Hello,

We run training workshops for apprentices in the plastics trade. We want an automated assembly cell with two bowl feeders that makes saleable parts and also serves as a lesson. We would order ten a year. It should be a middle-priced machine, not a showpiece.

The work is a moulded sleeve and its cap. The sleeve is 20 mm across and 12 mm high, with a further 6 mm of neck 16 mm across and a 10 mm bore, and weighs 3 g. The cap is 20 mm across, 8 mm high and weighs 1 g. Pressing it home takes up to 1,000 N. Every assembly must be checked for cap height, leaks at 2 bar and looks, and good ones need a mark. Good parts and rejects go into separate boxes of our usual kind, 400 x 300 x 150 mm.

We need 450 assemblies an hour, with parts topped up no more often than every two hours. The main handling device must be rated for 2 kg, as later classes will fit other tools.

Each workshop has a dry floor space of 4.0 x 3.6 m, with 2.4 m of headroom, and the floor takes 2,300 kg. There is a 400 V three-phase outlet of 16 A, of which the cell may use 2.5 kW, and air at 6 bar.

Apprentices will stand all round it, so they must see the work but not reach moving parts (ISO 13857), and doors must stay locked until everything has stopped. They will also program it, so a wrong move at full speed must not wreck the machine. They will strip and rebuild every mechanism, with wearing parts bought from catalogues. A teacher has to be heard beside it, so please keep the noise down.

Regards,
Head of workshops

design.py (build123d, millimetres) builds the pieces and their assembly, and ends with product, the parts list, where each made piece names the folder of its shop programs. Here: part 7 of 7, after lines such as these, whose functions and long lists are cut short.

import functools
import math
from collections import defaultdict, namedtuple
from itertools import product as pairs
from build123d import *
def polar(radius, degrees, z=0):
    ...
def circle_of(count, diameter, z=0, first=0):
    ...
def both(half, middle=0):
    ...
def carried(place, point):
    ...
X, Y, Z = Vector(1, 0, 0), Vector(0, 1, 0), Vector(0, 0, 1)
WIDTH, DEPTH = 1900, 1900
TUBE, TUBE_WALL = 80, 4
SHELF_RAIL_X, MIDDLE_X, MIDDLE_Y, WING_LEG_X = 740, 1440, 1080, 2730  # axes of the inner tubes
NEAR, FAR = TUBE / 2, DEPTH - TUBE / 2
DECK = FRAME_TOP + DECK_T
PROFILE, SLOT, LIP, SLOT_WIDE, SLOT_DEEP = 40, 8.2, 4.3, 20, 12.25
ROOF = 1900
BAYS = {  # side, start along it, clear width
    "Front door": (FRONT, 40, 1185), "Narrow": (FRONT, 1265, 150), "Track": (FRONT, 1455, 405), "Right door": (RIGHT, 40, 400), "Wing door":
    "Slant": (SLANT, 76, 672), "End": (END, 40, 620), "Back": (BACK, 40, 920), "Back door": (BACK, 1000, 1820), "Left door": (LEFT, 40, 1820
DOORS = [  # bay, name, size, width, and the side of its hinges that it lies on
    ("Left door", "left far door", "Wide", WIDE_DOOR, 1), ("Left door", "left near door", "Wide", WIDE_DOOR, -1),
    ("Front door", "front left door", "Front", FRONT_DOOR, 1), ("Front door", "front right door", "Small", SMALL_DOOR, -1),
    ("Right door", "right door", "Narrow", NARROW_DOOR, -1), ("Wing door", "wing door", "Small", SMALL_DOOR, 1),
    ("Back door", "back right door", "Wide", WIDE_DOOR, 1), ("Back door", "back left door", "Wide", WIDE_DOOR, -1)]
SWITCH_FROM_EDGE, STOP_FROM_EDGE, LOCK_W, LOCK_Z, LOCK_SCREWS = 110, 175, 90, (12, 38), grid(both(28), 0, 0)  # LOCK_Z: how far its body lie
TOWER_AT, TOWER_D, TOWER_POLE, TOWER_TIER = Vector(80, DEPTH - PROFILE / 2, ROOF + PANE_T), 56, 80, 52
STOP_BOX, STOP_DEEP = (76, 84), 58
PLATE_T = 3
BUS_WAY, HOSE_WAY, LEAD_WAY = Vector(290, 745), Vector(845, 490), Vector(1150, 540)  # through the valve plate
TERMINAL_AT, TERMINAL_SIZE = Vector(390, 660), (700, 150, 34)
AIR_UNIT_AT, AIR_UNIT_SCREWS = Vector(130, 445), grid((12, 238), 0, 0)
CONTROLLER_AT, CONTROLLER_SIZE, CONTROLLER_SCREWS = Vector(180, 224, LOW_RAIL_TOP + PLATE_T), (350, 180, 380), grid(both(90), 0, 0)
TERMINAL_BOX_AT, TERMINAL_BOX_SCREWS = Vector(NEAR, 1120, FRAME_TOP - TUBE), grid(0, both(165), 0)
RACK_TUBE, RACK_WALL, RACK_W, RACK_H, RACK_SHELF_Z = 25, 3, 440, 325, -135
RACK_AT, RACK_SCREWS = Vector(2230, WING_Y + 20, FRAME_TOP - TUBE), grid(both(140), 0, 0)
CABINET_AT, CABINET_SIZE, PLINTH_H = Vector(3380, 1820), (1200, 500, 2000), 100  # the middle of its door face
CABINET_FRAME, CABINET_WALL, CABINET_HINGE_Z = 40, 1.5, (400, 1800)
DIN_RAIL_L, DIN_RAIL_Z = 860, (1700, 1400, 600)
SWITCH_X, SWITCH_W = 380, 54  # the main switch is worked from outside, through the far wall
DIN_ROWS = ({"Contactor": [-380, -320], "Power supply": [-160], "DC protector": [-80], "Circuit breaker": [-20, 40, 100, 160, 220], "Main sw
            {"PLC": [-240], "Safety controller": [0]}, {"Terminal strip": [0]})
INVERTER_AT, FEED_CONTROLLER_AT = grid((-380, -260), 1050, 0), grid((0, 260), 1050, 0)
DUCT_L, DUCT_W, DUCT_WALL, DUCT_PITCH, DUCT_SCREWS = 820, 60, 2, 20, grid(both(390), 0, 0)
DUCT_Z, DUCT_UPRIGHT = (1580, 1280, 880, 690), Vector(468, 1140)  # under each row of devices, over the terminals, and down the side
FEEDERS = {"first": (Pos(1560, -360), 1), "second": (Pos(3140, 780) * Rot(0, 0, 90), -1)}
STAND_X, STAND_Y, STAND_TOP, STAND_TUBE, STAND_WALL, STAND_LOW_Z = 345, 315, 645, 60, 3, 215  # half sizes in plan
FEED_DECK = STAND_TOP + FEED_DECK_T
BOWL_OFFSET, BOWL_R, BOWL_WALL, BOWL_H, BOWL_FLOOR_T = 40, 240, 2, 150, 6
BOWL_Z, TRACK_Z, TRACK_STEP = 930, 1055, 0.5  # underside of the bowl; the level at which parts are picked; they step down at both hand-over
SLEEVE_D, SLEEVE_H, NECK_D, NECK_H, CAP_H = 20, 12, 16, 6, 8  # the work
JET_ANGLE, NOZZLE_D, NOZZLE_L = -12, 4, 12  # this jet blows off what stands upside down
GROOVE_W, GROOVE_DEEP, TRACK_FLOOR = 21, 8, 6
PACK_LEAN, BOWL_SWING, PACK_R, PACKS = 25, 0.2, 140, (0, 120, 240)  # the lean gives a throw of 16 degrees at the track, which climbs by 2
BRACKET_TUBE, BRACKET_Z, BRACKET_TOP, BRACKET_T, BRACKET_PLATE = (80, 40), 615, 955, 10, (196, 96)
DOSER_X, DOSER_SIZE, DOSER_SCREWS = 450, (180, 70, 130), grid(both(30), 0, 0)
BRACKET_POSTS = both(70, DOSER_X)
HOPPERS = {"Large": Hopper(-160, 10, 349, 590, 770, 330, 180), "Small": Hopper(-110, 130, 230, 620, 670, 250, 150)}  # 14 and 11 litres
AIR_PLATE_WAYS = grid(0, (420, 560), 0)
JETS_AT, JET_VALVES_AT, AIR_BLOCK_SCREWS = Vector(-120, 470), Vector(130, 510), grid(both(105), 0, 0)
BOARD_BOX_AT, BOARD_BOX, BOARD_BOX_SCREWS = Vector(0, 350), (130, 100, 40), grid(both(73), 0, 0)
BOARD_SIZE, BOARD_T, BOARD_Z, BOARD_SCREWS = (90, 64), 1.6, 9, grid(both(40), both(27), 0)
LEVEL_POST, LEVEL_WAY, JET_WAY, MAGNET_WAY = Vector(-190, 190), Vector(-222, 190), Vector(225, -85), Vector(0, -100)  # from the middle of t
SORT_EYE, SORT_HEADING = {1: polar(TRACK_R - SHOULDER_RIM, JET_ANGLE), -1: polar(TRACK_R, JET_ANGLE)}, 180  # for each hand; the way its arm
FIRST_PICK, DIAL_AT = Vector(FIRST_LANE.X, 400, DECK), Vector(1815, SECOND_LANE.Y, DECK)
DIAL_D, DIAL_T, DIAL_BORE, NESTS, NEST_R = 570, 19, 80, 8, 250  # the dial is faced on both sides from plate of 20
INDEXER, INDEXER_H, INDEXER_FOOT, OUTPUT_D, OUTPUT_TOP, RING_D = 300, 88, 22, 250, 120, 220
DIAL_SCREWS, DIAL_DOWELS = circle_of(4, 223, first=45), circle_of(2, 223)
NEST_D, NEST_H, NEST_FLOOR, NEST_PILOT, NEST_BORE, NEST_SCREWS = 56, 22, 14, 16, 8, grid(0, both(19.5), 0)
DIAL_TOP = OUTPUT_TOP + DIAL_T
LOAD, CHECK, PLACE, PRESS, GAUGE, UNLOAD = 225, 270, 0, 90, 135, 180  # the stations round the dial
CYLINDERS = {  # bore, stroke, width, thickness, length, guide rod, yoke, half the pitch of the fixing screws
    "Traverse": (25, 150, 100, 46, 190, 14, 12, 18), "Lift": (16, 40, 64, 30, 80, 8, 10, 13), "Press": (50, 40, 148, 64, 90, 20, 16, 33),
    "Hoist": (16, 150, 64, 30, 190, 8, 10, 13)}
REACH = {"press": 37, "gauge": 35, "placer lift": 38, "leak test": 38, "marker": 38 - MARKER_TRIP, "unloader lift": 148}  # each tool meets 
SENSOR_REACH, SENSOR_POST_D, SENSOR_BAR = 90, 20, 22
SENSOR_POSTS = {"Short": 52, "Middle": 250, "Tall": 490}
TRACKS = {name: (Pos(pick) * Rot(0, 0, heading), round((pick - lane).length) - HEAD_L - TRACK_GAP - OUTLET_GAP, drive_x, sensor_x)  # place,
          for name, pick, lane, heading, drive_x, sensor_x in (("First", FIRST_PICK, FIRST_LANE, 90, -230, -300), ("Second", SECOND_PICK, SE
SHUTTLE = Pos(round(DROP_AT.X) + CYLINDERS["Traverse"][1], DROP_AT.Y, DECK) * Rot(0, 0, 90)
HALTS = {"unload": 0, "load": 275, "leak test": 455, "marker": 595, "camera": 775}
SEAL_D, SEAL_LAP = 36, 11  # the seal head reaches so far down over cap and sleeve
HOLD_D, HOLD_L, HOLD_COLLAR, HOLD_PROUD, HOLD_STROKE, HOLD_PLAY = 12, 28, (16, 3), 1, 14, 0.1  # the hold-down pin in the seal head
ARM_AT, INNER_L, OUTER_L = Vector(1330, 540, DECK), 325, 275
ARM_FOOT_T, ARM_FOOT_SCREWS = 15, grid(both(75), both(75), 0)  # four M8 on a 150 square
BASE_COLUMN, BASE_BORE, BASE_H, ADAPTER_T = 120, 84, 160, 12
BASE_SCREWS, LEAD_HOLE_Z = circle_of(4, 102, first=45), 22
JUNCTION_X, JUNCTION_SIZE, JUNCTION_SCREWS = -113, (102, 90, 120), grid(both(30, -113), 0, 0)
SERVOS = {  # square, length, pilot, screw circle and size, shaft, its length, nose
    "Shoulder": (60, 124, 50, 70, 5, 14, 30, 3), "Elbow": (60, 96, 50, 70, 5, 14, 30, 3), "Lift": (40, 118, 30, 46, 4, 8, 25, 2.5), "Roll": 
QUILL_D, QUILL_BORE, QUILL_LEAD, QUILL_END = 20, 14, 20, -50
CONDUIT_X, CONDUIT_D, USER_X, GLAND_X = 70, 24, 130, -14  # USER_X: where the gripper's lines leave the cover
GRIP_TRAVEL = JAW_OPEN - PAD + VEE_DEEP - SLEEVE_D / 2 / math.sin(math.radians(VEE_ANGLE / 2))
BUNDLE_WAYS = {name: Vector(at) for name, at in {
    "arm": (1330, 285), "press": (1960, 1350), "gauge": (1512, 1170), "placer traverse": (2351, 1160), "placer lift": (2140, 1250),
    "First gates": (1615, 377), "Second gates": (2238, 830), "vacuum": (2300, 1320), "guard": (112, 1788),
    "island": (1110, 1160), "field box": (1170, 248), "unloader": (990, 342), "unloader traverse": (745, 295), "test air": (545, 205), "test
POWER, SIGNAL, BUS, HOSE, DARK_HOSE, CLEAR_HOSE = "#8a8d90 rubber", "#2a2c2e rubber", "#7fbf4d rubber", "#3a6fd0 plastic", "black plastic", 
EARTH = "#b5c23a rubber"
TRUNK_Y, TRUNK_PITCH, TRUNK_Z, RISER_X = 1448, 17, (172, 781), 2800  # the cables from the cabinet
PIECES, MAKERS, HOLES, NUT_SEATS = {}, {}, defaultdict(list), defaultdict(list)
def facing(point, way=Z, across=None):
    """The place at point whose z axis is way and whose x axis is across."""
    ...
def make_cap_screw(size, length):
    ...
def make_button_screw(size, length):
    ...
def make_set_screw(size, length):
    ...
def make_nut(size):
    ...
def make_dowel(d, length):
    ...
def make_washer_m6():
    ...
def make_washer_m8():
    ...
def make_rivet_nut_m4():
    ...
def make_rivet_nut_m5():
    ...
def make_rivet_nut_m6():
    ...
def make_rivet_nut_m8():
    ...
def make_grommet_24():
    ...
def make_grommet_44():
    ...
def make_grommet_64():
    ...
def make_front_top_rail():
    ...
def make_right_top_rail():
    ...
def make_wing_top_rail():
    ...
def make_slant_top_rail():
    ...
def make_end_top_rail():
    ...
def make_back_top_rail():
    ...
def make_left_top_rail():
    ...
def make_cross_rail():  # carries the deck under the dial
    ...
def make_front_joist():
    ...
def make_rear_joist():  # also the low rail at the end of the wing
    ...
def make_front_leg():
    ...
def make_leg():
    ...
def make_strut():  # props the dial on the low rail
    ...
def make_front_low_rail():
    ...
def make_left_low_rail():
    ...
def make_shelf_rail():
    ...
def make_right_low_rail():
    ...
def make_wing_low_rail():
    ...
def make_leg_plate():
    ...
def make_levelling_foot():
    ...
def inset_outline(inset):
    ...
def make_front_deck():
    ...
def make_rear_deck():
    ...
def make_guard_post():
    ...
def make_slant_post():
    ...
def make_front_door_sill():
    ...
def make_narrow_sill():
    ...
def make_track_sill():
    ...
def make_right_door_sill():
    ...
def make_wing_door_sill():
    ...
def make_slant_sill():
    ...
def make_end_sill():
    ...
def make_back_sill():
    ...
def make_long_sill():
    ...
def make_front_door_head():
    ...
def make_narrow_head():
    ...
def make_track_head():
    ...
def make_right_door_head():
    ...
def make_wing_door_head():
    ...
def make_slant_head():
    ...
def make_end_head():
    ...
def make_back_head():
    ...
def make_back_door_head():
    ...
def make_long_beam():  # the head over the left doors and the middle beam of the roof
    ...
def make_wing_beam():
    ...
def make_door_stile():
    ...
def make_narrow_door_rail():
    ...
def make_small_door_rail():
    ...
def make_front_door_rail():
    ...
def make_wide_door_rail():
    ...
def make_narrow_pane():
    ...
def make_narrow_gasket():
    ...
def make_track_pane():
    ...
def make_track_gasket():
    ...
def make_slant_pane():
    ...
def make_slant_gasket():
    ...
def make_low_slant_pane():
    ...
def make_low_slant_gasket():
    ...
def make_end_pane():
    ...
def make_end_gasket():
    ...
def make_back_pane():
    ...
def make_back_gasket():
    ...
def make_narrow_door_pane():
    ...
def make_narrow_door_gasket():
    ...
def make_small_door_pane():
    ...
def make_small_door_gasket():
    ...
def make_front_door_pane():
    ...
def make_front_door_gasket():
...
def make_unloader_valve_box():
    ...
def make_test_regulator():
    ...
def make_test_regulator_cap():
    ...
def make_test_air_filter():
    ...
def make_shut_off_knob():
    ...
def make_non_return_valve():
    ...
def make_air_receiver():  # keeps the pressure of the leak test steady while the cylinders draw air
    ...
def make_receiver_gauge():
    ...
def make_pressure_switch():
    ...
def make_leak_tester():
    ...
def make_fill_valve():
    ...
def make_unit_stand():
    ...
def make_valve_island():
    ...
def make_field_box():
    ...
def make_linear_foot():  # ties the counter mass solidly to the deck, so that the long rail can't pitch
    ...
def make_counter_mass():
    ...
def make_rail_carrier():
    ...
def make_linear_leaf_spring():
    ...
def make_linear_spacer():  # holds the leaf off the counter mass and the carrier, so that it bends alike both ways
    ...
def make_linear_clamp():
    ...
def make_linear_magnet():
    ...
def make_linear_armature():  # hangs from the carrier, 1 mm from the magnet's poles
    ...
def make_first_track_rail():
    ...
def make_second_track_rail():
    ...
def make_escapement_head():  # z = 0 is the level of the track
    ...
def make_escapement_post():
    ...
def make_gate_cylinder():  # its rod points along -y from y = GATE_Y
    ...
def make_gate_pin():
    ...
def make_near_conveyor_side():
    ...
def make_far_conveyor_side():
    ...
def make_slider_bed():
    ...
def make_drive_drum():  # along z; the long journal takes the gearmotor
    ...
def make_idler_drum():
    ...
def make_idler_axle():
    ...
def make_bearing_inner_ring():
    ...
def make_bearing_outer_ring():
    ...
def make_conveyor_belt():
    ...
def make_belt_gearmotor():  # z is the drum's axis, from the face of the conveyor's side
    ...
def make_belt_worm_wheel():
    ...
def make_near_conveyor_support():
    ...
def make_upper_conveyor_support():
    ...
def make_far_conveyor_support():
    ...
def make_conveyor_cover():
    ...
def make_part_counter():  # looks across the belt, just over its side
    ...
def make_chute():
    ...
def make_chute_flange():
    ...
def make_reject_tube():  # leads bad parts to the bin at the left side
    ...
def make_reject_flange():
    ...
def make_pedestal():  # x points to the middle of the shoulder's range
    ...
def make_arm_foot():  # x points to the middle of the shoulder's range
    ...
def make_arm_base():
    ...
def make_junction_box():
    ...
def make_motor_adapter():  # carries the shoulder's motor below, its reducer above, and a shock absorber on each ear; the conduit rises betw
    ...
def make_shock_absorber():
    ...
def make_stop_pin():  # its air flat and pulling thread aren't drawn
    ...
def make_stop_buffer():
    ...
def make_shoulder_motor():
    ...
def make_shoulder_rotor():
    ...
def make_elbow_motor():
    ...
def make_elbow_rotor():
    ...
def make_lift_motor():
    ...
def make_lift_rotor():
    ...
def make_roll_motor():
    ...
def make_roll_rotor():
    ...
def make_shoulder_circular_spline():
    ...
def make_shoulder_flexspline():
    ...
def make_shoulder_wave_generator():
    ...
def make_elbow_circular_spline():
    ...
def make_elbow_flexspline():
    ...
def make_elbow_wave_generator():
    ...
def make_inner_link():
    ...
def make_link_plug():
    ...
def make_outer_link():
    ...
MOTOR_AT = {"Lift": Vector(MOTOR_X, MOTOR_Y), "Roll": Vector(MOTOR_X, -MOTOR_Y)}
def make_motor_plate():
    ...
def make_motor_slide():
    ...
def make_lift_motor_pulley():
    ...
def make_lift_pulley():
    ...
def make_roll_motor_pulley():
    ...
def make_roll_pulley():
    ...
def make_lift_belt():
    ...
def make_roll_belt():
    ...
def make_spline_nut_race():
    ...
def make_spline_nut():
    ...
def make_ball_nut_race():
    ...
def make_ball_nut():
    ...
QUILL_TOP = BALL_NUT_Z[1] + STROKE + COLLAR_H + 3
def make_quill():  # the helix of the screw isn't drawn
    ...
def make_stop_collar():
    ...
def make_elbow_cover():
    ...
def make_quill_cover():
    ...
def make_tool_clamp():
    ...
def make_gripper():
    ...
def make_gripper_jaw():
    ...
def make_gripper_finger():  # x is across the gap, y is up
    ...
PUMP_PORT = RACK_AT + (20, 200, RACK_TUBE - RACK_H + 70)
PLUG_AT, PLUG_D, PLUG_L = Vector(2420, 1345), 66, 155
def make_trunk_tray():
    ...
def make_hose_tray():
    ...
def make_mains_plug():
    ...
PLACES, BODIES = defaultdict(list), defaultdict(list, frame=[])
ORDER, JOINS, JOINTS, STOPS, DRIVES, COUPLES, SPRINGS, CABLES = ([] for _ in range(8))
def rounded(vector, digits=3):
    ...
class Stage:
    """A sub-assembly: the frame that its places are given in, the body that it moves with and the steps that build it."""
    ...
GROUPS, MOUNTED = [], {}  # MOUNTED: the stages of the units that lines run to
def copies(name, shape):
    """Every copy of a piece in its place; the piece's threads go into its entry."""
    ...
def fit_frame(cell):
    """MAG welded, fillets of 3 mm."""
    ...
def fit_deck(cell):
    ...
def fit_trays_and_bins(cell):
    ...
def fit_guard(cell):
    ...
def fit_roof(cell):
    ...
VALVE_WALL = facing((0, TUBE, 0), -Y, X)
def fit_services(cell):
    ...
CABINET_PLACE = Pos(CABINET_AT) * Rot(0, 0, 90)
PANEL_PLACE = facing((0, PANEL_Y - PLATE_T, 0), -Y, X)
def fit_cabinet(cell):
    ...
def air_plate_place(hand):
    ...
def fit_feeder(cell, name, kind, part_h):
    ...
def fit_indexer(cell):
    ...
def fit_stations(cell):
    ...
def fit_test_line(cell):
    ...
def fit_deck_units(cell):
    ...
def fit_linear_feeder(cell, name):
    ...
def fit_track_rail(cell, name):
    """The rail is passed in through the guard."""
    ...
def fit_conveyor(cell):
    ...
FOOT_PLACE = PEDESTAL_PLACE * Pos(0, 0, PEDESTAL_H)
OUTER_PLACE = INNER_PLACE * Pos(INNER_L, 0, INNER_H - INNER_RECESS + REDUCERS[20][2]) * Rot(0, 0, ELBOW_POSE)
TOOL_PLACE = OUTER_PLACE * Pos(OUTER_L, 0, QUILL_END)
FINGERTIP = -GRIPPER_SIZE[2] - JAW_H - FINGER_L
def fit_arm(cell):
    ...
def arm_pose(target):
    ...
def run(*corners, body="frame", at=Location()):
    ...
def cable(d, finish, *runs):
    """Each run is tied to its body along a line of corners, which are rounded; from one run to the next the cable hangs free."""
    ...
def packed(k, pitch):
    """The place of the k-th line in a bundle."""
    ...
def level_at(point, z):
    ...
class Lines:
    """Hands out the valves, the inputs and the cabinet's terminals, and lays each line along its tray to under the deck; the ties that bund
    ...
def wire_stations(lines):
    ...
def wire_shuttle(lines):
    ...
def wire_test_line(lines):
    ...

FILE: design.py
def wire_arm(lines):
    socket = lambda z: CONTROLLER_AT + (CONTROLLER_SIZE[0] / 2 + 25, 0, z)
    for d, x, z in ((10, 700, 150), (8, 660, 220)):  # supply; safety and bus
        corners = lines.trunk(x)
        cable(d, POWER, run(*corners, Vector(x, CONTROLLER_AT.Y, corners[-1].Z), Vector(x, CONTROLLER_AT.Y, socket(z).Z), socket(z)))
    rear = JUNCTION_X - JUNCTION_SIZE[0] / 2
    inlet, way = carried(FOOT_PLACE, (rear - 18, 0, ARM_FOOT_T + 60)), BUNDLE_WAYS["arm"] - Y * 10
    cable(14, POWER, run(socket(290), Vector(way.X, CONTROLLER_AT.Y + 60, socket(290).Z - 90), level_at(way, 780), level_at(way, inlet.Z), inlet))
    for source, finish, y in ((lines.hose, HOSE, -12), (lines.hose, HOSE, 12), (lines.lead, SIGNAL, 0)):
        port, foot = carried(FOOT_PLACE, (rear, y, ARM_FOOT_T + 24)), BUNDLE_WAYS["arm"] + (-y, 10, 0)
        start = lines.branch(source(), foot.Y + 50)
        cable(4, finish, run(*start, level_at(foot, start[-1].Z), level_at(foot, port.Z), port))
    z = ARM_FOOT_T + LEAD_HOLE_Z
    cable(8, POWER, run((rear + 3, 0, z), (-14, 0, z), (8, 0, ARM_FOOT_T + BASE_H - SERVOS["Shoulder"][1]), at=FOOT_PLACE))
    gland, outer = Vector(JUNCTION_X + GLAND_X, 0, ARM_FOOT_T + JUNCTION_SIZE[2] + 22), dict(body="outer link", at=OUTER_PLACE)
    end = Vector(CONDUIT_X, 0, 168)
    cable(CONDUIT_D, DARK_HOSE, run(gland, gland + Z * 340, at=FOOT_PLACE), run(end + Z * 40, end, **outer))
    cable(6, POWER, run(end - X * 7, (CONDUIT_X - 7, 0, 96), (SERVOS["Elbow"][0] / 2 - 3, 0, 96), **outer))
    for at in MOTOR_AT.values():
        cable(6, POWER, run(end + Y * at.Y / 3, (CONDUIT_X, at.Y, 110), (at.X - SERVOS["Lift"][0] / 2, at.Y, 110), **outer))
    for k, finish in enumerate((HOSE, HOSE, SIGNAL)):  # down the hollow quill to the gripper
        off = polar(2.6, 120 * k)
        cable(4, finish, run(*(off + q for q in (end + X * 6, (CONDUIT_X + 6, 0, 135), (USER_X, 0, 135), (USER_X, 0, QUILL_TOP))), **outer),
              run(off + (OUTER_L, 0, QUILL_TOP + 5), off + (OUTER_L, 0, QUILL_END - 14), body="quill", at=OUTER_PLACE))


def wire_guard(lines):
    gland = lambda y, z=0: TERMINAL_BOX_AT + (112, y, z - 220)
    corners = lines.trunk(260)
    cable(12, POWER, run(*corners, Vector(260, 1360, corners[-1].Z), gland(0) + X * 108, gland(0)))
    z, inside = ROOF - PROFILE - 8, PROFILE + sum(LOCK_Z) / 2
    ends = [[carried(MOUNTED[name].at, (x, sum(LOCK_Z) / 2, z - ROOF + PROFILE / 2)) for x in both(LOCK_W / 2)] for _, name, *_ in DOORS]
    sides, turns = [BAYS[bay][0] for bay, *_ in DOORS], [Vector(x, y, z) for x, y in inset_outline(inside)]
    for k in range(1, len(DOORS)):
        cable(5, SIGNAL, run(ends[k - 1][1], *(turns[j % 7] for j in range(sides[k - 1] + 1, sides[k - 1] + 1 + (sides[k] - sides[k - 1]) % 7)), ends[k][0]))

    def to_corner(k):
        way = BUNDLE_WAYS["guard"] + packed(k, 10)
        return [gland(80, 8 * k - 4), gland(80, 8 * k - 4) + X * 60, Vector(212, way.Y, 700), level_at(way, 740), level_at(way, DECK + 25)]

    post, lamp = Vector(inside, DEPTH - inside - 6), TOWER_AT - Y * 35
    cable(5, SIGNAL, run(*to_corner(0), level_at(post, DECK + 150), level_at(post, z), ends[0][0]))
    cable(5, SIGNAL, run(*to_corner(1), level_at(lamp, DECK + 150), lamp + Z * 35, TOWER_AT + (0, -10, 35)))
    front, left, wing = (carried(place, (0, -STOP_BOX[1] / 2, STOP_DEEP / 2)) for place in stop_button_places())
    way = Vector(BUS_WAY.X - 8, 0, BUS_WAY.Y + 8)
    cable(6, SIGNAL, run(front, level_at(front, way.Z), way + Y * 20, way + Y * 300, gland(-80) + X * 70, gland(-80)))
    cable(6, SIGNAL, run(left, level_at(left, 750), Vector(230, left.Y - 70, 750), gland(80, 10) + X * 78, gland(80, 10)))
    coil, way = carried(VALVE_WALL, AIR_UNIT_AT + (174, 74, 31)), Vector(BUS_WAY.X - 10, 0, BUS_WAY.Y - 6)  # the dump valve
    cable(5, SIGNAL, run(coil, coil + Z * 40, Vector(way.X, coil.Y, 640), way + Y * coil.Y, way + Y * 300, gland(-80, 7) + X * 70, gland(-80, 7)))
    corners = lines.trunk(wing.X)
    cable(6, SIGNAL, run(*corners, Vector(wing.X, 640, 745), level_at(wing, 745), wing))


def wire_services(lines):
    node, way = carried(VALVE_WALL, TERMINAL_AT + (46, -TERMINAL_SIZE[1] / 2, 50)), Vector(BUS_WAY.X + 6, 0, BUS_WAY.Y - 6)
    corners = lines.trunk(way.X)
    cable(12, BUS, run(*corners, way + Y * 300, way + Y * 30, Vector(way.X, 30, 580), Vector(365, 30, 505), level_at(node, 505), node))
    outlet, inlet = carried(VALVE_WALL, AIR_UNIT_AT + (226, 0, 29)), carried(VALVE_WALL, TERMINAL_AT + (428, 8 - TERMINAL_SIZE[1] / 2, 50))
    cable(10, DARK_HOSE, run(outlet, outlet + X * 80, Vector(560, 10, 405), Vector(inlet.X, 0, 405), inlet - Z * 50, inlet))
    for end in (PUMP_PORT + X * 60, RACK_AT + RACK_SCREWS[0] + (0, 40, RACK_SHELF_Z + 55)):  # pump; display
        corners = lines.trunk(end.X + 30)
        cable(7, POWER, run(*corners, Vector(end.X + 30, 1000, end.Z), end + (30, 100, 0), end))

    panel, strip = CABINET_PLACE * PANEL_PLACE, DIN_RAIL_Z[2] + 30
    switch = Vector(SWITCH_X, DIN_RAIL_Z[0] + 45, 30)
    entry = carried(panel, (-480, TRUNK_Z[0], 40))
    cable(14, "black rubber", run(PLUG_AT + Z * PLUG_D / 2, Vector(RISER_X - 30, PLUG_AT.Y, PLUG_D / 2), Vector(RISER_X, entry.Y, entry.Z), entry,
                                  *(carried(panel, q) for q in ((-480, switch.Y + 70, 30), switch + Y * 70, switch))))
    devices = [Vector(x, z - (62.5 if name in ("PLC", "Power supply") else 55 if name == "Safety controller" else 40 if name == "Contactor" else 45))
               for z, row in zip(DIN_RAIL_Z[:2], DIN_ROWS) for name, xs in row.items() for x in xs] + [q - Y * 88 for q in INVERTER_AT + FEED_CONTROLLER_AT]
    for k, q in enumerate(devices):  # each is wired to the terminal strip
        w, lane, terminal = 12 + 5 * (k % 5), DUCT_UPRIGHT.X - 6 + 8 * (k // 5), 340 - DUCT_PITCH * k
        row, low = max(z for z in DUCT_Z if z < q.Y), DUCT_Z[-1]
        cable(4, SIGNAL, run(q + Z * w, (q.X, row, w), (lane, row, w), (lane, low, w), (terminal, low, w), (terminal, strip, w), at=panel))


def wire_feeder(lines, name, hopper):
    place, hand = FEEDERS[name]
    local, wall = (lambda *points: [carried(place, q) for q in handed(hand, map(Vector, points))]), (lambda *points: [carried(place * air_plate_place(hand), q) for q in points])
    bowl = lambda q, z: carried(place, level_at(q - X * BOWL_OFFSET, z))

    def from_cabinet(x, z):
        entry = local((x, 480, z))[0]
        corners = lines.trunk(entry.X)
        return [*corners, Vector(entry.X, TRUNK_Y - 90, corners[-1].Z), entry]

    cable(8, POWER, run(*from_cabinet(90, 530), bowl(MAGNET_WAY, 530), bowl(MAGNET_WAY, 850), bowl(Y * -42, 850)))
    cable(7, POWER, run(*from_cabinet(120, 560), *local((120, 0, 560), (DOSER_X - 40, 0, 560), (DOSER_X - 40, hopper.y + 80, 1010), (DOSER_X - 40, hopper.y + DOSER_SIZE[1] / 2, 1010))))
    box, deep = BOARD_BOX_AT, -PLATE_T - 24
    terminal = lambda u, sign: box + (u, sign * (BOARD_SIZE[1] / 2 - 8), -PLATE_T - BOARD_Z - BOARD_T - 4.5)
    spare = [Vector(170 + 6 * k, -150 + 92 * math.cos(k * math.pi / 3), 345 + 92 * math.sin(k * math.pi / 3)) for k in range(1, 12)]  # a coil of spare length
    cable(9, POWER, run(*from_cabinet(160, 500), *local(*spare), *wall(box + (0, -100, deep), box + (0, -45, deep), terminal(0, -1))))
    top = FEED_DECK + SENSOR_POSTS["Tall"] + 9
    eye, beside = LEVEL_POST + polar(SENSOR_REACH, -45), sort_post(hand) + polar(26, SORT_HEADING - 90)
    cable(4, SIGNAL, run(bowl(eye, top), bowl(eye, top + 22), bowl(LEVEL_WAY, top + 22), bowl(LEVEL_WAY, 575), *wall(box + (-4.5, 150, deep), box + (-4.5, 45, deep), terminal(-12, 1))))
    way = JET_WAY + packed(3, 7)
    cable(4, SIGNAL, run(bowl(SORT_EYE[hand], top), bowl(SORT_EYE[hand], top + 22), bowl(beside, top + 22), bowl(beside, 860), bowl(way, 740), bowl(way, 520),
                         *wall(box + (4.5, 130, deep - 14), box + (4.5, 100, deep), box + (4.5, 45, deep), terminal(12, 1))))
    cable(4, SIGNAL, run(*wall(terminal(0, 1), box + (0, 45, deep), (0, 424, deep), (0, 424, 18), JET_VALVES_AT + (-32, -86, 18), JET_VALVES_AT + (-32, -12, 3))))
    start, inlet = lines.branch(lines.air(), 610 + 10 * hand), local((140, 480, 470))[0]
    lane = Vector(inlet.X - 110 * (hand < 0), start[-1].Y, start[-1].Z)
    regulator = lambda k: JETS_AT + (38 * k, -34, 19)
    cable(6, HOSE, run(*start, lane, inlet, *wall((-5, 417, -120), (-5, 417, 22), (-5, 350, 22), regulator(1) - Y * 86, regulator(1))))
    for k in range(3):
        valve = JET_VALVES_AT + (64 * (1 - k), -56, 19)
        cable(6, CLEAR_HOSE, run(*wall(regulator(k - 2), regulator(k - 2) + (0, -150 + 25 * k, 12), valve + (0, -168 + 25 * k, 12), valve)))
    for k, nozzle in enumerate(nozzle_places()):
        port, through, way = JET_VALVES_AT + (64 * (k - 1), 42, 19), AIR_PLATE_WAYS[1] + packed(k, 7), JET_WAY + packed(k, 7)
        end, rise = (carried(place * Pos(-BOWL_OFFSET, 0, BOWL_Z) * nozzle, Z * (NOZZLE_L + back)) for back in (0, 22))
        cable(4, CLEAR_HOSE, run(*wall(port, port + (0, 20 + 4 * k, 0), through + Z * (22 + 5 * k), through - Z * 50), bowl(way, 550 + 5 * k), bowl(way, 760), level_at(rise, 900), level_at(rise, 940)),
              run(level_at(rise, 1010), rise, end, body=f"{name} bowl"))


def wire_earth(lines):  # each ends in a lug on a stud of its own, which isn't drawn
    """Protective conductors from the terminal strip to the cabinet's wall and to a leg of the table, and on to each feeder's stand and dosing drive."""
    top, wall = DIN_RAIL_Z[2] + 30, CABINET_WALL - CABINET_SIZE[0] / 2
    cable(5, EARTH, run((-340, top, 12), (-340, DUCT_Z[-1], 12), (wall, DUCT_Z[-1], 12), at=CABINET_PLACE * PANEL_PLACE))
    corners = lines.trunk(WING_LEG_X)
    cable(5, EARTH, run(*corners, Vector(WING_LEG_X, FAR - TUBE / 2, corners[-1].Z)))
    near, far = (carried(place, (-hand * (STAND_X - STAND_TUBE / 2), STAND_Y - STAND_TUBE / 2, 290)) + Y * STAND_TUBE / 2 for place, hand in FEEDERS.values())
    cable(5, EARTH, run((MIDDLE_X - TUBE / 2, NEAR, near.Z), (near.X, NEAR, near.Z), near))
    cable(5, EARTH, run((WING_LEG_X, MIDDLE_Y + TUBE / 2, far.Z), (WING_LEG_X, far.Y + 50, far.Z), far + Y * 50, far))
    for (place, hand), hopper in zip(FEEDERS.values(), HOPPERS.values()):
        flank = DOSER_SIZE[1] / 2  # from the dosing drive to its bracket
        loop = [Vector(BRACKET_POSTS[1], hopper.y - hand * out, BRACKET_TOP + z) for out, z in ((flank, 95), (flank + 40, 95), (flank + 40, -35), (BRACKET_TUBE[0] / 2, -35))]
        cable(6, EARTH, run(*handed(hand, loop), at=place))


def wire_cell(cell):
    cell.put("Mains plug", facing(PLUG_AT + Z * PLUG_D / 2, -X), travel=20)
    lines = Lines()
    wire_shuttle(lines)
    wire_stations(lines)
    wire_arm(lines)
    wire_guard(lines)
    wire_services(lines)
    for name, hopper in zip(FEEDERS, HOPPERS.values()):
        wire_feeder(lines, name, hopper)
    wire_test_line(lines)
    wire_earth(lines)


def fit_cell():
    cell = Stage()
    fit_frame(cell)
    fit_services(cell)
    fit_deck(cell)
    fit_indexer(cell)
    for name in TRACKS:
        fit_linear_feeder(cell, name)
    fit_stations(cell)
    fit_test_line(cell)
    fit_conveyor(cell)
    fit_arm(cell)
    fit_trays_and_bins(cell)
    fit_deck_units(cell)
    fit_guard(cell)
    for name in TRACKS:
        fit_track_rail(cell, name)
    fit_roof(cell)
    fit_feeder(cell, "first", "Large", SLEEVE_H + NECK_H)
    fit_feeder(cell, "second", "Small", CAP_H)
    fit_cabinet(cell)
    wire_cell(cell)


def show():
    """One cycle: the arm loads a sleeve while the stations work and the shuttle takes the last assembly through its tests to the conveyor;
    the dial steps on, and the arm lays the next assembly in the shuttle."""
    down_to = lambda floor: {"lift": TOOL_PLACE.position.Z + FINGERTIP - floor - GROOVE_DEEP - 1}
    jaws = lambda closed: dict.fromkeys(("left jaw", "right jaw"), round(GRIP_TRAVEL - 0.05, 2) * closed)
    gates = lambda closed: {f"{name} {which} gate": 4.5 * closed for name in FEEDERS for which in ("front", "rear")}
    bowls = lambda sign: {f"{name} bowl": BOWL_SWING * sign for name in FEEDERS}
    work = lambda out, *joints: {joint: (REACH[joint] - 0.1) * out for joint in joints}
    shuttle = lambda halt: {"shuttle": HALTS[halt] - HALTS["load"]}
    nest, dial_tools, across = DECK + DIAL_TOP + NEST_FLOOR, ("press", "gauge", "placer lift"), CYLINDERS["Traverse"][1]
    moves = [({**arm_pose(FIRST_PICK), **bowls(1), **gates(1), **shuttle("leak test"), "conveyor": 300}, 0.8),
             ({**down_to(TRACK_Z), **work(1, *dial_tools, "leak test"), "hold-down": SEAL_LAP + HOLD_PROUD, **bowls(-1)}, 0.4), (jaws(1), 0.15), ({"lift": 0, **work(0, *dial_tools), **bowls(1)}, 0.35),
             ({**arm_pose(DIAL_AT + polar(NEST_R, LOAD)), "placer traverse": across, **gates(0), **bowls(-1), "leak test": 0, "hold-down": 0}, 0.5),
             ({**down_to(nest), "placer lift": REACH["placer lift"] - NECK_H, **shuttle("marker")}, 0.4), ({**jaws(0), **work(1, "marker")}, 0.2),
             ({"lift": 0, "placer lift": 0, "marker": 0, **bowls(1)}, 0.3), ({"placer traverse": 0, **shuttle("camera")}, 0.35),
             ({**arm_pose(DIAL_AT + polar(NEST_R, UNLOAD)), "dial": 45, **shuttle("unload"), **bowls(-1)}, 0.9),
             ({**down_to(nest), **work(1, "unloader lift"), **bowls(1)}, 0.4), (jaws(1), 0.15), ({"lift": 0, "unloader lift": 0, **bowls(0)}, 0.35),
             ({**arm_pose(carried(SHUTTLE, X * HALTS["load"])), **shuttle("load"), "unloader traverse": across, "conveyor": 550}, 0.7),
             ({**down_to(nest), "conveyor": 650}, 0.3), ({**jaws(0), "conveyor": 700}, 0.15), ({"lift": 0, "conveyor": 800}, 0.3)]
    return [{"move": move, "seconds": seconds} for move, seconds in moves]


if __name__ == "__main__":
    fit_cell()
    assembly = Compound(children=[
        *copies("Front top rail", make_front_top_rail()),  # Front top rail
        *copies("Right top rail", make_right_top_rail()),  # Right top rail
        *copies("Wing top rail", make_wing_top_rail()),  # Wing top rail
        *copies("Slant top rail", make_slant_top_rail()),  # Slant top rail
        *copies("End top rail", make_end_top_rail()),  # End top rail
        *copies("Back top rail", make_back_top_rail()),  # Back top rail
        *copies("Left top rail", make_left_top_rail()),  # Left top rail
        *copies("Cross rail", make_cross_rail()),  # Cross rail
        *copies("Front joist", make_front_joist()),  # Front joist
        *copies("Rear joist", make_rear_joist()),  # Rear joist
        *copies("Front leg", make_front_leg()),  # Front leg
        *copies("Leg", make_leg()),  # Leg
        *copies("Strut", make_strut()),  # Strut
        *copies("Right low rail", make_right_low_rail()),  # Right low rail
        *copies("Front low rail", make_front_low_rail()),  # Front low rail
        *copies("Left low rail", make_left_low_rail()),  # Left low rail
        *copies("Wing low rail", make_wing_low_rail()),  # Wing low rail
        *copies("Shelf rail", make_shelf_rail()),  # Shelf rail
        *copies("Leg plate", make_leg_plate()),  # Leg plate
        *copies("Levelling foot", make_levelling_foot()),  # Levelling foot
        *copies("Nut M16", make_nut(16)),  # Nut M16
        *copies("Rivet nut M8", make_rivet_nut_m8()),  # Rivet nut M8
        *copies("Rivet nut M6", make_rivet_nut_m6()),  # Rivet nut M6
        *copies("Rivet nut M4", make_rivet_nut_m4()),  # Rivet nut M4
        *copies("Valve plate", make_valve_plate()),  # Valve plate
        *copies("Rivet nut M5", make_rivet_nut_m5()),  # Rivet nut M5
        *copies("Grommet 44", make_grommet_44()),  # Grommet 44
        *copies("Grommet 64", make_grommet_64()),  # Grommet 64
        *copies("Valve manifold", make_valve_manifold()),  # Valve manifold
        *copies("Solenoid valve", make_solenoid_valve()),  # Solenoid valve
        *copies("Valve coil", make_valve_coil()),  # Valve coil
        *copies("IO module", make_io_module()),  # IO module
        *copies("IO plug", make_io_plug()),  # IO plug
        *copies("Cap screw M5x16", make_cap_screw(5, 16)),  # Cap screw M5x16
        *copies("Air service unit", make_air_service_unit()),  # Air service unit
        *copies("Lockout cap", make_lockout_cap()),  # Lockout cap
        *copies("Regulator cap", make_regulator_cap()),  # Regulator cap
        *copies("Button screw M6x16", make_button_screw(6, 16)),  # Button screw M6x16
        *copies("Shelf", make_shelf()),  # Shelf
        *copies("Arm controller", make_arm_controller()),  # Arm controller
        *copies("Button screw M5x10", make_button_screw(5, 10)),  # Button screw M5x10
        *copies("Terminal box", make_terminal_box()),  # Terminal box
        *copies("Rack upright", make_rack_upright()),  # Rack upright
        *copies("Rack bar", make_rack_bar()),  # Rack bar
        *copies("Cap screw M6x16", make_cap_screw(6, 16)),  # Cap screw M6x16
        *copies("Display housing", make_display_housing()),  # Display housing
        *copies("Display screen", make_display_screen()),  # Display screen
        *copies("Cap screw M6x14", make_cap_screw(6, 14)),  # Cap screw M6x14

        *copies("Rack shelf", make_rack_shelf()),  # Rack shelf
        *copies("Vacuum pump", make_vacuum_pump()),  # Vacuum pump
        *copies("Front deck", make_front_deck()),  # Front deck
        *copies("Grommet 24", make_grommet_24()),  # Grommet 24
        *copies("Rear deck", make_rear_deck()),  # Rear deck
        *copies("Button screw M8x35", make_button_screw(8, 35)),  # Button screw M8x35
        *copies("Indexer housing", make_indexer_housing()),  # Indexer housing
        *copies("Indexer seal", make_indexer_seal()),  # Indexer seal
        *copies("Output plate", make_output_plate()),  # Output plate
        *copies("Barrel cam", make_barrel_cam()),  # Barrel cam
        *copies("Cam bearing", make_cam_bearing()),  # Cam bearing
        *copies("Dial gearmotor", make_dial_gearmotor()),  # Dial gearmotor
        *copies("Dial worm wheel", make_dial_worm_wheel()),  # Dial worm wheel
        *copies("Cap screw M6x80", make_cap_screw(6, 80)),  # Cap screw M6x80
        *copies("Switch cam", make_switch_cam()),  # Switch cam
        *copies("Set screw M5x8", make_set_screw(5, 8)),  # Set screw M5x8
        *copies("Cap screw M10x40", make_cap_screw(10, 40)),  # Cap screw M10x40
        *copies("Dowel 8x30", make_dowel(8, 30)),  # Dowel 8x30
        *copies("Cam guard", make_cam_guard()),  # Cam guard
        *copies("Button screw M6x14", make_button_screw(6, 14)),  # Button screw M6x14
        *copies("Short sensor post", make_short_sensor_post()),  # Short sensor post
        *copies("Cap screw M8x20", make_cap_screw(8, 20)),  # Cap screw M8x20
        *copies("Cam sensor", make_cam_sensor()),  # Cam sensor
        *copies("Dial plate", make_dial_plate()),  # Dial plate
        *copies("Cap screw M8x35", make_cap_screw(8, 35)),  # Cap screw M8x35
        *copies("Nest", make_nest()),  # Nest
        *copies("Cap screw M5x25", make_cap_screw(5, 25)),  # Cap screw M5x25
        *copies("Sleeve", make_sleeve()),  # Sleeve
        *copies("Cap", make_cap()),  # Cap
        *copies("Counter mass", make_counter_mass()),  # Counter mass
        *copies("Linear foot", make_linear_foot()),  # Linear foot
        *copies("Linear magnet", make_linear_magnet()),  # Linear magnet
        *copies("Cap screw M5x14", make_cap_screw(5, 14)),  # Cap screw M5x14
        *copies("Rail carrier", make_rail_carrier()),  # Rail carrier
        *copies("Linear armature", make_linear_armature()),  # Linear armature
        *copies("Linear spacer", make_linear_spacer()),  # Linear spacer
        *copies("Linear leaf spring", make_linear_leaf_spring()),  # Linear leaf spring
        *copies("Linear clamp", make_linear_clamp()),  # Linear clamp
        *copies("Peel shim", make_peel_shim()),  # Peel shim
        *copies("Escapement post", make_escapement_post()),  # Escapement post
        *copies("Button screw M6x30", make_button_screw(6, 30)),  # Button screw M6x30
        *copies("Escapement head", make_escapement_head()),  # Escapement head
        *copies("Gate cylinder", make_gate_cylinder()),  # Gate cylinder
        *copies("Gate pin", make_gate_pin()),  # Gate pin
        *copies("Cap screw M4x30", make_cap_screw(4, 30)),  # Cap screw M4x30
        *copies("Station frame", make_station_frame()),  # Station frame
        *copies("Anvil", make_anvil()),  # Anvil
        *copies("Press plate", make_press_plate()),  # Press plate
        *copies("Cap screw M5x20", make_cap_screw(5, 20)),  # Cap screw M5x20
        *copies("Press cylinder", make_press_cylinder()),  # Press cylinder
        *copies("Press slide", make_press_slide()),  # Press slide
        *copies("Cap screw M5x65", make_cap_screw(5, 65)),  # Cap screw M5x65
        *copies("Load cell", make_load_cell()),  # Load cell
        *copies("Press ram", make_press_ram()),  # Press ram
        *copies("Cap screw M8x25", make_cap_screw(8, 25)),  # Cap screw M8x25
        *copies("Lift cylinder", make_lift_cylinder()),  # Lift cylinder
        *copies("Lift slide", make_lift_slide()),  # Lift slide
        *copies("Cap screw M5x30", make_cap_screw(5, 30)),  # Cap screw M5x30
        *copies("Gauge probe", make_gauge_probe()),  # Gauge probe
        *copies("Placer column", make_placer_column()),  # Placer column
        *copies("Traverse cylinder", make_traverse_cylinder()),  # Traverse cylinder
        *copies("Traverse slide", make_traverse_slide()),  # Traverse slide
        *copies("Cap screw M5x50", make_cap_screw(5, 50)),  # Cap screw M5x50
        *copies("Placer plate", make_placer_plate()),  # Placer plate
        *copies("Suction cup", make_suction_cup()),  # Suction cup
        *copies("Dowel 6x30", make_dowel(6, 30)),  # Dowel 6x30
        *copies("Vacuum valve", make_vacuum_valve()),  # Vacuum valve
        *copies("Cap screw M4x16", make_cap_screw(4, 16)),  # Cap screw M4x16
        *copies("Middle sensor post", make_middle_sensor_post()),  # Middle sensor post
        *copies("Sensor arm", make_sensor_arm()),  # Sensor arm
        *copies("Sensor", make_sensor()),  # Sensor
        *copies("Shuttle axis", make_shuttle_axis()),  # Shuttle axis
        *copies("Shuttle carriage", make_shuttle_carriage()),  # Shuttle carriage
        *copies("Cap screw M6x20", make_cap_screw(6, 20)),  # Cap screw M6x20
        *copies("Shuttle plate", make_shuttle_plate()),  # Shuttle plate
        *copies("Seal head", make_seal_head()),  # Seal head
        *copies("Hold-down pin", make_hold_down_pin()),  # Hold-down pin
        *copies("Marking punch", make_marking_punch()),  # Marking punch
        *copies("Master post", make_master_post()),  # Master post
        *copies("Master plate", make_master_plate()),  # Master plate
        *copies("Unloader column", make_unloader_column()),  # Unloader column
        *copies("Unloader plate", make_unloader_plate()),  # Unloader plate
        *copies("Unloader valve box", make_unloader_valve_box()),  # Unloader valve box
        *copies("Hoist cylinder", make_hoist_cylinder()),  # Hoist cylinder
        *copies("Hoist slide", make_hoist_slide()),  # Hoist slide
        *copies("Camera", make_camera()),  # Camera
        *copies("Slider bed", make_slider_bed()),  # Slider bed
        *copies("Drive drum", make_drive_drum()),  # Drive drum
        *copies("Idler axle", make_idler_axle()),  # Idler axle
        *copies("Idler drum", make_idler_drum()),  # Idler drum
        *copies("Bearing inner ring", make_bearing_inner_ring()),  # Bearing inner ring
        *copies("Bearing outer ring", make_bearing_outer_ring()),  # Bearing outer ring
        *copies("Conveyor belt", make_conveyor_belt()),  # Conveyor belt
        *copies("Near conveyor side", make_near_conveyor_side()),  # Near conveyor side
        *copies("Cap screw M5x40", make_cap_screw(5, 40)),  # Cap screw M5x40
        *copies("Far conveyor side", make_far_conveyor_side()),  # Far conveyor side
        *copies("Near conveyor support", make_near_conveyor_support()),  # Near conveyor support
        *copies("Upper conveyor support", make_upper_conveyor_support()),  # Upper conveyor support
        *copies("Far conveyor support", make_far_conveyor_support()),  # Far conveyor support
        *copies("Belt gearmotor", make_belt_gearmotor()),  # Belt gearmotor
        *copies("Belt worm wheel", make_belt_worm_wheel()),  # Belt worm wheel
        *copies("Cap screw M4x22", make_cap_screw(4, 22)),  # Cap screw M4x22
        *copies("Conveyor cover", make_conveyor_cover()),  # Conveyor cover
        *copies("Part counter", make_part_counter()),  # Part counter
        *copies("Button screw M4x10", make_button_screw(4, 10)),  # Button screw M4x10
        *copies("Chute", make_chute()),  # Chute
        *copies("Chute flange", make_chute_flange()),  # Chute flange
        *copies("Reject tube", make_reject_tube()),  # Reject tube
        *copies("Reject flange", make_reject_flange()),  # Reject flange
        *copies("Pedestal", make_pedestal()),  # Pedestal
        *copies("Arm foot", make_arm_foot()),  # Arm foot
        *copies("Arm base", make_arm_base()),  # Arm base
        *copies("Dowel 4x16", make_dowel(4, 16)),  # Dowel 4x16
        *copies("Junction box", make_junction_box()),  # Junction box
        *copies("Motor adapter", make_motor_adapter()),  # Motor adapter
        *copies("Shock absorber", make_shock_absorber()),  # Shock absorber
        *copies("Shoulder motor", make_shoulder_motor()),  # Shoulder motor
        *copies("Shoulder rotor", make_shoulder_rotor()),  # Shoulder rotor
        *copies("Stop buffer", make_stop_buffer()),  # Stop buffer
        *copies("Shoulder wave generator", make_shoulder_wave_generator()),  # Shoulder wave generator
        *copies("Shoulder flexspline", make_shoulder_flexspline()),  # Shoulder flexspline
        *copies("Shoulder circular spline", make_shoulder_circular_spline()),  # Shoulder circular spline
        *copies("Cap screw M8x30", make_cap_screw(8, 30)),  # Cap screw M8x30
        *copies("Inner link", make_inner_link()),  # Inner link
        *copies("Stop pin", make_stop_pin()),  # Stop pin
        *copies("Link plug", make_link_plug()),  # Link plug
        *copies("Outer link", make_outer_link()),  # Outer link
        *copies("Elbow motor", make_elbow_motor()),  # Elbow motor
        *copies("Elbow rotor", make_elbow_rotor()),  # Elbow rotor
        *copies("Elbow wave generator", make_elbow_wave_generator()),  # Elbow wave generator
        *copies("Elbow flexspline", make_elbow_flexspline()),  # Elbow flexspline
        *copies("Elbow circular spline", make_elbow_circular_spline()),  # Elbow circular spline
        *copies("Spline nut race", make_spline_nut_race()),  # Spline nut race
        *copies("Spline nut", make_spline_nut()),  # Spline nut
        *copies("Roll pulley", make_roll_pulley()),  # Roll pulley
        *copies("Motor plate", make_motor_plate()),  # Motor plate
        *copies("Ball nut race", make_ball_nut_race()),  # Ball nut race
        *copies("Ball nut", make_ball_nut()),  # Ball nut
        *copies("Quill", make_quill()),  # Quill
        *copies("Cap screw M4x12", make_cap_screw(4, 12)),  # Cap screw M4x12
        *copies("Lift pulley", make_lift_pulley()),  # Lift pulley
        *copies("Motor slide", make_motor_slide()),  # Motor slide
        *copies("Lift motor", make_lift_motor()),  # Lift motor
        *copies("Lift rotor", make_lift_rotor()),  # Lift rotor
        *copies("Cap screw M4x10", make_cap_screw(4, 10)),  # Cap screw M4x10
        *copies("Lift motor pulley", make_lift_motor_pulley()),  # Lift motor pulley
        *copies("Roll motor", make_roll_motor()),  # Roll motor
        *copies("Roll rotor", make_roll_rotor()),  # Roll rotor
        *copies("Roll motor pulley", make_roll_motor_pulley()),  # Roll motor pulley
        *copies("Roll belt", make_roll_belt()),  # Roll belt
        *copies("Lift belt", make_lift_belt()),  # Lift belt
        *copies("Stop collar", make_stop_collar()),  # Stop collar
        *copies("Elbow cover", make_elbow_cover()),  # Elbow cover
        *copies("Quill cover", make_quill_cover()),  # Quill cover
        *copies("Gripper", make_gripper()),  # Gripper
        *copies("Gripper jaw", make_gripper_jaw()),  # Gripper jaw
        *copies("Tool clamp", make_tool_clamp()),  # Tool clamp
        *copies("Gripper finger", make_gripper_finger()),  # Gripper finger
        *copies("Dowel 3x8", make_dowel(3, 8)),  # Dowel 3x8
        *copies("Cap screw M6x22", make_cap_screw(6, 22)),  # Cap screw M6x22
        *copies("Shelf hanger", make_shelf_hanger()),  # Shelf hanger
        *copies("Trunk tray", make_trunk_tray()),  # Trunk tray
        *copies("Button screw M6x12", make_button_screw(6, 12)),  # Button screw M6x12
        *copies("Hose tray", make_hose_tray()),  # Hose tray
        *copies("Dark bin", make_dark_bin()),  # Dark bin
        *copies("Test regulator", make_test_regulator()),  # Test regulator
        *copies("Test regulator cap", make_test_regulator_cap()),  # Test regulator cap
        *copies("Test air filter", make_test_air_filter()),  # Test air filter
        *copies("Shut-off knob", make_shut_off_knob()),  # Shut-off knob
        *copies("Non-return valve", make_non_return_valve()),  # Non-return valve
        *copies("Air receiver", make_air_receiver()),  # Air receiver
        *copies("Receiver gauge", make_receiver_gauge()),  # Receiver gauge
        *copies("Pressure switch", make_pressure_switch()),  # Pressure switch
        *copies("Leak tester", make_leak_tester()),  # Leak tester
        *copies("Fill valve", make_fill_valve()),  # Fill valve
        *copies("Valve island", make_valve_island()),  # Valve island
        *copies("Unit stand", make_unit_stand()),  # Unit stand
        *copies("Button screw M5x12", make_button_screw(5, 12)),  # Button screw M5x12
        *copies("Field box", make_field_box()),  # Field box
        *copies("Slant post", make_slant_post()),  # Slant post
        *copies("Slant sill", make_slant_sill()),  # Slant sill
        *copies("Button screw M8x20", make_button_screw(8, 20)),  # Button screw M8x20
        *copies("Button screw M6x35", make_button_screw(6, 35)),  # Button screw M6x35
        *copies("Low slant pane", make_low_slant_pane()),  # Low slant pane
        *copies("Low slant gasket", make_low_slant_gasket()),  # Low slant gasket
        *copies("Slant head", make_slant_head()),  # Slant head
        *copies("Slant pane", make_slant_pane()),  # Slant pane
        *copies("Slant gasket", make_slant_gasket()),  # Slant gasket
        *copies("Guard post", make_guard_post()),  # Guard post
        *copies("Front door sill", make_front_door_sill()),  # Front door sill
        *copies("Front door head", make_front_door_head()),  # Front door head
        *copies("Narrow sill", make_narrow_sill()),  # Narrow sill
        *copies("Narrow pane", make_narrow_pane()),  # Narrow pane
        *copies("Narrow gasket", make_narrow_gasket()),  # Narrow gasket
        *copies("Narrow head", make_narrow_head()),  # Narrow head
        *copies("Track sill", make_track_sill()),  # Track sill
        *copies("Track pane", make_track_pane()),  # Track pane
        *copies("Track gasket", make_track_gasket()),  # Track gasket
        *copies("Track head", make_track_head()),  # Track head
        *copies("Right door sill", make_right_door_sill()),  # Right door sill
        *copies("Right door head", make_right_door_head()),  # Right door head
        *copies("Wing door sill", make_wing_door_sill()),  # Wing door sill
        *copies("Wing door head", make_wing_door_head()),  # Wing door head
        *copies("End sill", make_end_sill()),  # End sill
        *copies("End pane", make_end_pane()),  # End pane
        *copies("End gasket", make_end_gasket()),  # End gasket
        *copies("End head", make_end_head()),  # End head
        *copies("Back sill", make_back_sill()),  # Back sill
        *copies("Back pane", make_back_pane()),  # Back pane
        *copies("Back gasket", make_back_gasket()),  # Back gasket
        *copies("Back head", make_back_head()),  # Back head
        *copies("Long sill", make_long_sill()),  # Long sill
        *copies("Back door head", make_back_door_head()),  # Back door head
        *copies("Long beam", make_long_beam()),  # Long beam
        *copies("Wing beam", make_wing_beam()),  # Wing beam
        *copies("Hammer nut", make_hammer_nut()),  # Hammer nut
        *copies("Joining plate", make_joining_plate()),  # Joining plate
        *copies("Wing strap", make_wing_strap()),  # Wing strap
        *copies("End strap", make_end_strap()),  # End strap
        *copies("Corner guard", make_corner_guard()),  # Corner guard
        *copies("Door stile", make_door_stile()),  # Door stile
        *copies("Wide door rail", make_wide_door_rail()),  # Wide door rail
        *copies("Wide door pane", make_wide_door_pane()),  # Wide door pane
        *copies("Wide door gasket", make_wide_door_gasket()),  # Wide door gasket
        *copies("Bow handle", make_bow_handle()),  # Bow handle
        *copies("Switch actuator", make_switch_actuator()),  # Switch actuator
        *copies("Hinge frame leaf", make_hinge_frame_leaf()),  # Hinge frame leaf
        *copies("Hinge door leaf", make_hinge_door_leaf()),  # Hinge door leaf
        *copies("Door stop", make_door_stop()),  # Door stop
        *copies("Door switch", make_door_switch()),  # Door switch
        *copies("Front door rail", make_front_door_rail()),  # Front door rail
        *copies("Front door pane", make_front_door_pane()),  # Front door pane
        *copies("Front door gasket", make_front_door_gasket()),  # Front door gasket
        *copies("Small door rail", make_small_door_rail()),  # Small door rail
        *copies("Small door pane", make_small_door_pane()),  # Small door pane
        *copies("Small door gasket", make_small_door_gasket()),  # Small door gasket
        *copies("Narrow door rail", make_narrow_door_rail()),  # Narrow door rail
        *copies("Narrow door pane", make_narrow_door_pane()),  # Narrow door pane
        *copies("Narrow door gasket", make_narrow_door_gasket()),  # Narrow door gasket
        *copies("First track rail", make_first_track_rail()),  # First track rail
        *copies("Button screw M4x20", make_button_screw(4, 20)),  # Button screw M4x20
        *copies("Second track rail", make_second_track_rail()),  # Second track rail
        *copies("Left roof", make_left_roof()),  # Left roof
        *copies("Right roof", make_right_roof()),  # Right roof
        *copies("Wing roof", make_wing_roof()),  # Wing roof
        *copies("Washer M6", make_washer_m6()),  # Washer M6
        *copies("Tower foot", make_tower_foot()),  # Tower foot
        *copies("Green lamp", make_green_lamp()),  # Green lamp
        *copies("Amber lamp", make_amber_lamp()),  # Amber lamp
        *copies("Red lamp", make_red_lamp()),  # Red lamp
        *copies("Tower lid", make_tower_lid()),  # Tower lid
        *copies("Button screw M6x20", make_button_screw(6, 20)),  # Button screw M6x20
        *copies("Stop button housing", make_stop_button_housing()),  # Stop button housing
        *copies("Stop button", make_stop_button()),  # Stop button
        *copies("Stand leg", make_stand_leg()),  # Stand leg
        *copies("Stand plate leg", make_stand_plate_leg()),  # Stand plate leg
        *copies("Stand long low rail", make_stand_long_low_rail()),  # Stand long low rail
        *copies("Stand short low rail", make_stand_short_low_rail()),  # Stand short low rail
        *copies("Stand long top rail", make_stand_long_top_rail()),  # Stand long top rail
        *copies("Stand short top rail", make_stand_short_top_rail()),  # Stand short top rail
        *copies("Bracket arm", make_bracket_arm()),  # Bracket arm
        *copies("Bracket tube", make_bracket_tube()),  # Bracket tube
        *copies("Bracket plate", make_bracket_plate()),  # Bracket plate
        *copies("Stand foot plate", make_stand_foot_plate()),  # Stand foot plate
        *copies("Air plate", make_air_plate()),  # Air plate
        *copies("Jet regulators", make_jet_regulators()),  # Jet regulators
        *copies("Jet valves", make_jet_valves()),  # Jet valves
        *copies("Board box", make_board_box()),  # Board box
        *copies("Feeder board", make_feeder_board()),  # Feeder board
        *copies("Cap screw M3x6", make_cap_screw(3, 6)),  # Cap screw M3x6
        *copies("Board box lid", make_board_box_lid()),  # Board box lid
        *copies("First feeder deck", make_first_feeder_deck()),  # First feeder deck
        *copies("Drive base", make_drive_base()),  # Drive base
        *copies("Bowl buffer", make_bowl_buffer()),  # Bowl buffer
        *copies("Lower spring seat", make_lower_spring_seat()),  # Lower spring seat
        *copies("Cap screw M8x65", make_cap_screw(8, 65)),  # Cap screw M8x65
        *copies("Bowl magnet", make_bowl_magnet()),  # Bowl magnet
        *copies("Bowl armature", make_bowl_armature()),  # Bowl armature
        *copies("Set screw M8x20", make_set_screw(8, 20)),  # Set screw M8x20
        *copies("Cross plate", make_cross_plate()),  # Cross plate
        *copies("Upper spring seat", make_upper_spring_seat()),  # Upper spring seat
        *copies("Cap screw M8x45", make_cap_screw(8, 45)),  # Cap screw M8x45
        *copies("Leaf shim", make_leaf_shim()),  # Leaf shim
        *copies("Bowl leaf spring", make_bowl_leaf_spring()),  # Bowl leaf spring
        *copies("Leaf clamp", make_leaf_clamp()),  # Leaf clamp
        *copies("Drive cover", make_drive_cover()),  # Drive cover
        *copies("Drive skirt", make_drive_skirt()),  # Drive skirt
        *copies("Bowl floor", make_bowl_floor()),  # Bowl floor
        *copies("Bowl wall", make_bowl_wall()),  # Bowl wall
        *copies("Bowl spiral", make_bowl_spiral()),  # Bowl spiral
        *copies("Rim band", make_rim_band()),  # Rim band
        *copies("Bowl outlet", make_bowl_outlet()),  # Bowl outlet
        *copies("Selector", make_selector()),  # Selector
        *copies("Jet nozzle", make_jet_nozzle()),  # Jet nozzle
        *copies("Pan floor", make_pan_floor()),  # Pan floor
        *copies("Pan wall", make_pan_wall()),  # Pan wall
        *copies("Pan end", make_pan_end()),  # Pan end
        *copies("Tool block", make_tool_block()),  # Tool block
        *copies("Rim wiper", make_rim_wiper()),  # Rim wiper
        *copies("Bowl cone", make_bowl_cone()),  # Bowl cone
        *copies("Cap screw M10x30", make_cap_screw(10, 30)),  # Cap screw M10x30
        *copies("Hood post", make_hood_post()),  # Hood post
        *copies("Cap screw M6x25", make_cap_screw(6, 25)),  # Cap screw M6x25
        *copies("Hood jamb", make_hood_jamb()),  # Hood jamb
        *copies("Tall sensor post", make_tall_sensor_post()),  # Tall sensor post
        *copies("Feeder shelf", make_feeder_shelf()),  # Feeder shelf
        *copies("Red bin", make_red_bin()),  # Red bin
        *copies("Hood door sill", make_hood_door_sill()),  # Hood door sill
        *copies("Hood back sill", make_hood_back_sill()),  # Hood back sill
        *copies("Hood side sill", make_hood_side_sill()),  # Hood side sill
        *copies("Button screw M6x60", make_button_screw(6, 60)),  # Button screw M6x60
        *copies("Hood side pane", make_hood_side_pane()),  # Hood side pane
        *copies("Pane damper", make_pane_damper()),  # Pane damper
        *copies("Large hopper pane", make_large_hopper_pane()),  # Large hopper pane
        *copies("Hood track pane", make_hood_track_pane()),  # Hood track pane
        *copies("Hood lid", make_hood_lid()),  # Hood lid
        *copies("Hood side rail", make_hood_side_rail()),  # Hood side rail
        *copies("Hood corner", make_hood_corner()),  # Hood corner
        *copies("Door catch", make_door_catch()),  # Door catch
        *copies("Hood door", make_hood_door()),  # Hood door
        *copies("Strike plate", make_strike_plate()),  # Strike plate
        *copies("Nut M6", make_nut(6)),  # Nut M6
        *copies("Dosing drive", make_dosing_drive()),  # Dosing drive
        *copies("Large hopper trough", make_large_hopper_trough()),  # Large hopper trough
        *copies("Hopper sole", make_hopper_sole()),  # Hopper sole
        *copies("Large hopper end", make_large_hopper_end()),  # Large hopper end
        *copies("Large hopper front", make_large_hopper_front()),  # Large hopper front
        *copies("Hopper apron", make_hopper_apron()),  # Hopper apron
        *copies("Button screw M5x16", make_button_screw(5, 16)),  # Button screw M5x16
        *copies("Second feeder deck", make_second_feeder_deck()),  # Second feeder deck
        *copies("Small hopper pane", make_small_hopper_pane()),  # Small hopper pane
        *copies("Small hopper trough", make_small_hopper_trough()),  # Small hopper trough
        *copies("Small hopper end", make_small_hopper_end()),  # Small hopper end
        *copies("Small hopper front", make_small_hopper_front()),  # Small hopper front
        *copies("Cabinet", make_cabinet()),  # Cabinet
        *copies("Mounting panel", make_mounting_panel()),  # Mounting panel
        *copies("DIN rail", make_din_rail()),  # DIN rail
        *copies("Contactor", make_contactor()),  # Contactor
        *copies("Power supply", make_power_supply()),  # Power supply
        *copies("DC protector", make_dc_protector()),  # DC protector
        *copies("Circuit breaker", make_circuit_breaker()),  # Circuit breaker
        *copies("Main switch", make_main_switch()),  # Main switch
        *copies("PLC", make_plc()),  # PLC
        *copies("Safety controller", make_safety_controller()),  # Safety controller
        *copies("Terminal strip", make_terminal_strip()),  # Terminal strip
        *copies("Inverter", make_inverter()),  # Inverter
        *copies("Feed controller", make_feed_controller()),  # Feed controller
        *copies("Wiring duct", make_wiring_duct()),  # Wiring duct
        *copies("Washer M8", make_washer_m8()),  # Washer M8
        *copies("Switch handle", make_switch_handle()),  # Switch handle
        *copies("Cabinet door", make_cabinet_door()),  # Cabinet door
        *copies("Mains plug", make_mains_plug()),  # Mains plug
    ])

    product = {
        "name": "Rotary assembly cell with a SCARA robot arm and two bowl feeders",
        "yearly": 10,

        "pieces": PIECES, "bodies": BODIES, "joins": JOINS, "joints": JOINTS, "stops": STOPS, "couples": COUPLES, "springs": SPRINGS, "drives": DRIVES,
        "tools": [{"on": "Gripper-1", "at": rounded(carried(TOOL_PLACE, Z * FINGERTIP)), "payload_kg": 2}],  # the arm's rating; these fingers are tooled for parts of a few grams
        # Supply rails, all from the cabinet, which takes 400 V 3-phase at 16 A through its plug and main switch, and earths itself, the table and the feeders:
        #   400 V, through two safety contactors of 12 A in series and a C10 breaker each: the inverters of the dial (motor, brake and encoder cables) and of the conveyor (hybrid cable), 1.5 A each.
        #   230 V, through the same contactors and a third C10, one phase for each load: L1 the arm's controller (4.8 A), whose four servo drivers reach motors, brakes and encoders by the arm cable,
        #       junction box and conduit; L2 and L3 a feed controller each (4.5 A), with a channel and cable for bowl magnet, linear magnet and dosing drive; L2 also the shuttle's motor with its built-in driver
        #       (0.7 A, hybrid cable with bus and safe stop). No pole of a contactor carries over 8.2 A.
        #   24 V 20 A, from the power supply, 9.8 A with every load on at once, through the DC protector's channels: PLC and display 2 A; safety controller, contactors and dump valve 2 A; guard locks 3 A; tower 1 A;
        #       vacuum pump 3 A; each feeder board 1 A; and by the green cable the valve terminal 4 A, whose I/O modules read the sensors, the position and vacuum switches, the load cell and the probe.
        #       Its bus cable runs on, with 1.2 A, to the field box (unloader's valve box and switches, part counter, pressure switch), the valve island (test stations' switches, empty sensor, camera) and the leak tester.
        #   The safety controller reads the stop buttons and the chain of guard locks on two channels, all but the wing's button by the terminal box, which also feeds the tower and the dump valve.
        #       A stop is of category 1: the drivers brake arm and dial, and 0.5 s later the contactors drop, the torque goes off and the air is vented. Only then are the doors unlocked.
        #   Each feeder board reads its level and sorting sensors, switches its jet valves and calls for its hopper; the PLC stops a bowl whose track is full.
        #   Air at 6 bar passes the service unit to the valve terminal: a 5/2 valve and two hoses for each cylinder and for the pilots of the vacuum valve,
        #       and a hose to each feeder's regulators, jet valves and nozzles. Vacuum has its own line, from the pump through the vacuum valve to the suction cup.
        #       The valve island works leak test, marker and the unloader's traverse, and feeds the unloader's valve box, which works the hoist and makes the vacuum for its cup.
        #       Test air passes filter, shut-off and non-return valve, receiver and precision regulator to the leak tester, and by its fill valve to the seal head.
        "cables": CABLES,
        "order": ORDER,
        "show": show(),
        "tolerances": {"Dial plate": {"general": "ISO 2768-mK", "datums": [[0, NEST_R / 2, OUTPUT_TOP], rounded(DIAL_DOWELS[0] + Z * DIAL_TOP)],
                                      "features": [{"at": rounded(q), "d": NEST_PILOT, "size": "H7", "position": 0.06} for q in circle_of(NESTS, 2 * NEST_R, DIAL_TOP - DIAL_T / 2)]},
                       # Each of these pairs is aligned and bolted before its dowel holes are reamed to size.
                       "together": [["Front deck", "Station frame"], ["Front deck", "Placer column"], ["Front deck", "Unloader column"], ["Front deck", "Pedestal"], ["Pedestal", "Arm foot"],
                                    ["Arm foot", "Arm base"], ["Arm base", "Motor adapter"], ["Outer link", "Motor plate"]]},
        "spec": {"grams": 2000000, "volts": 400, "watts": 2500},  # the mass is an estimate
    }
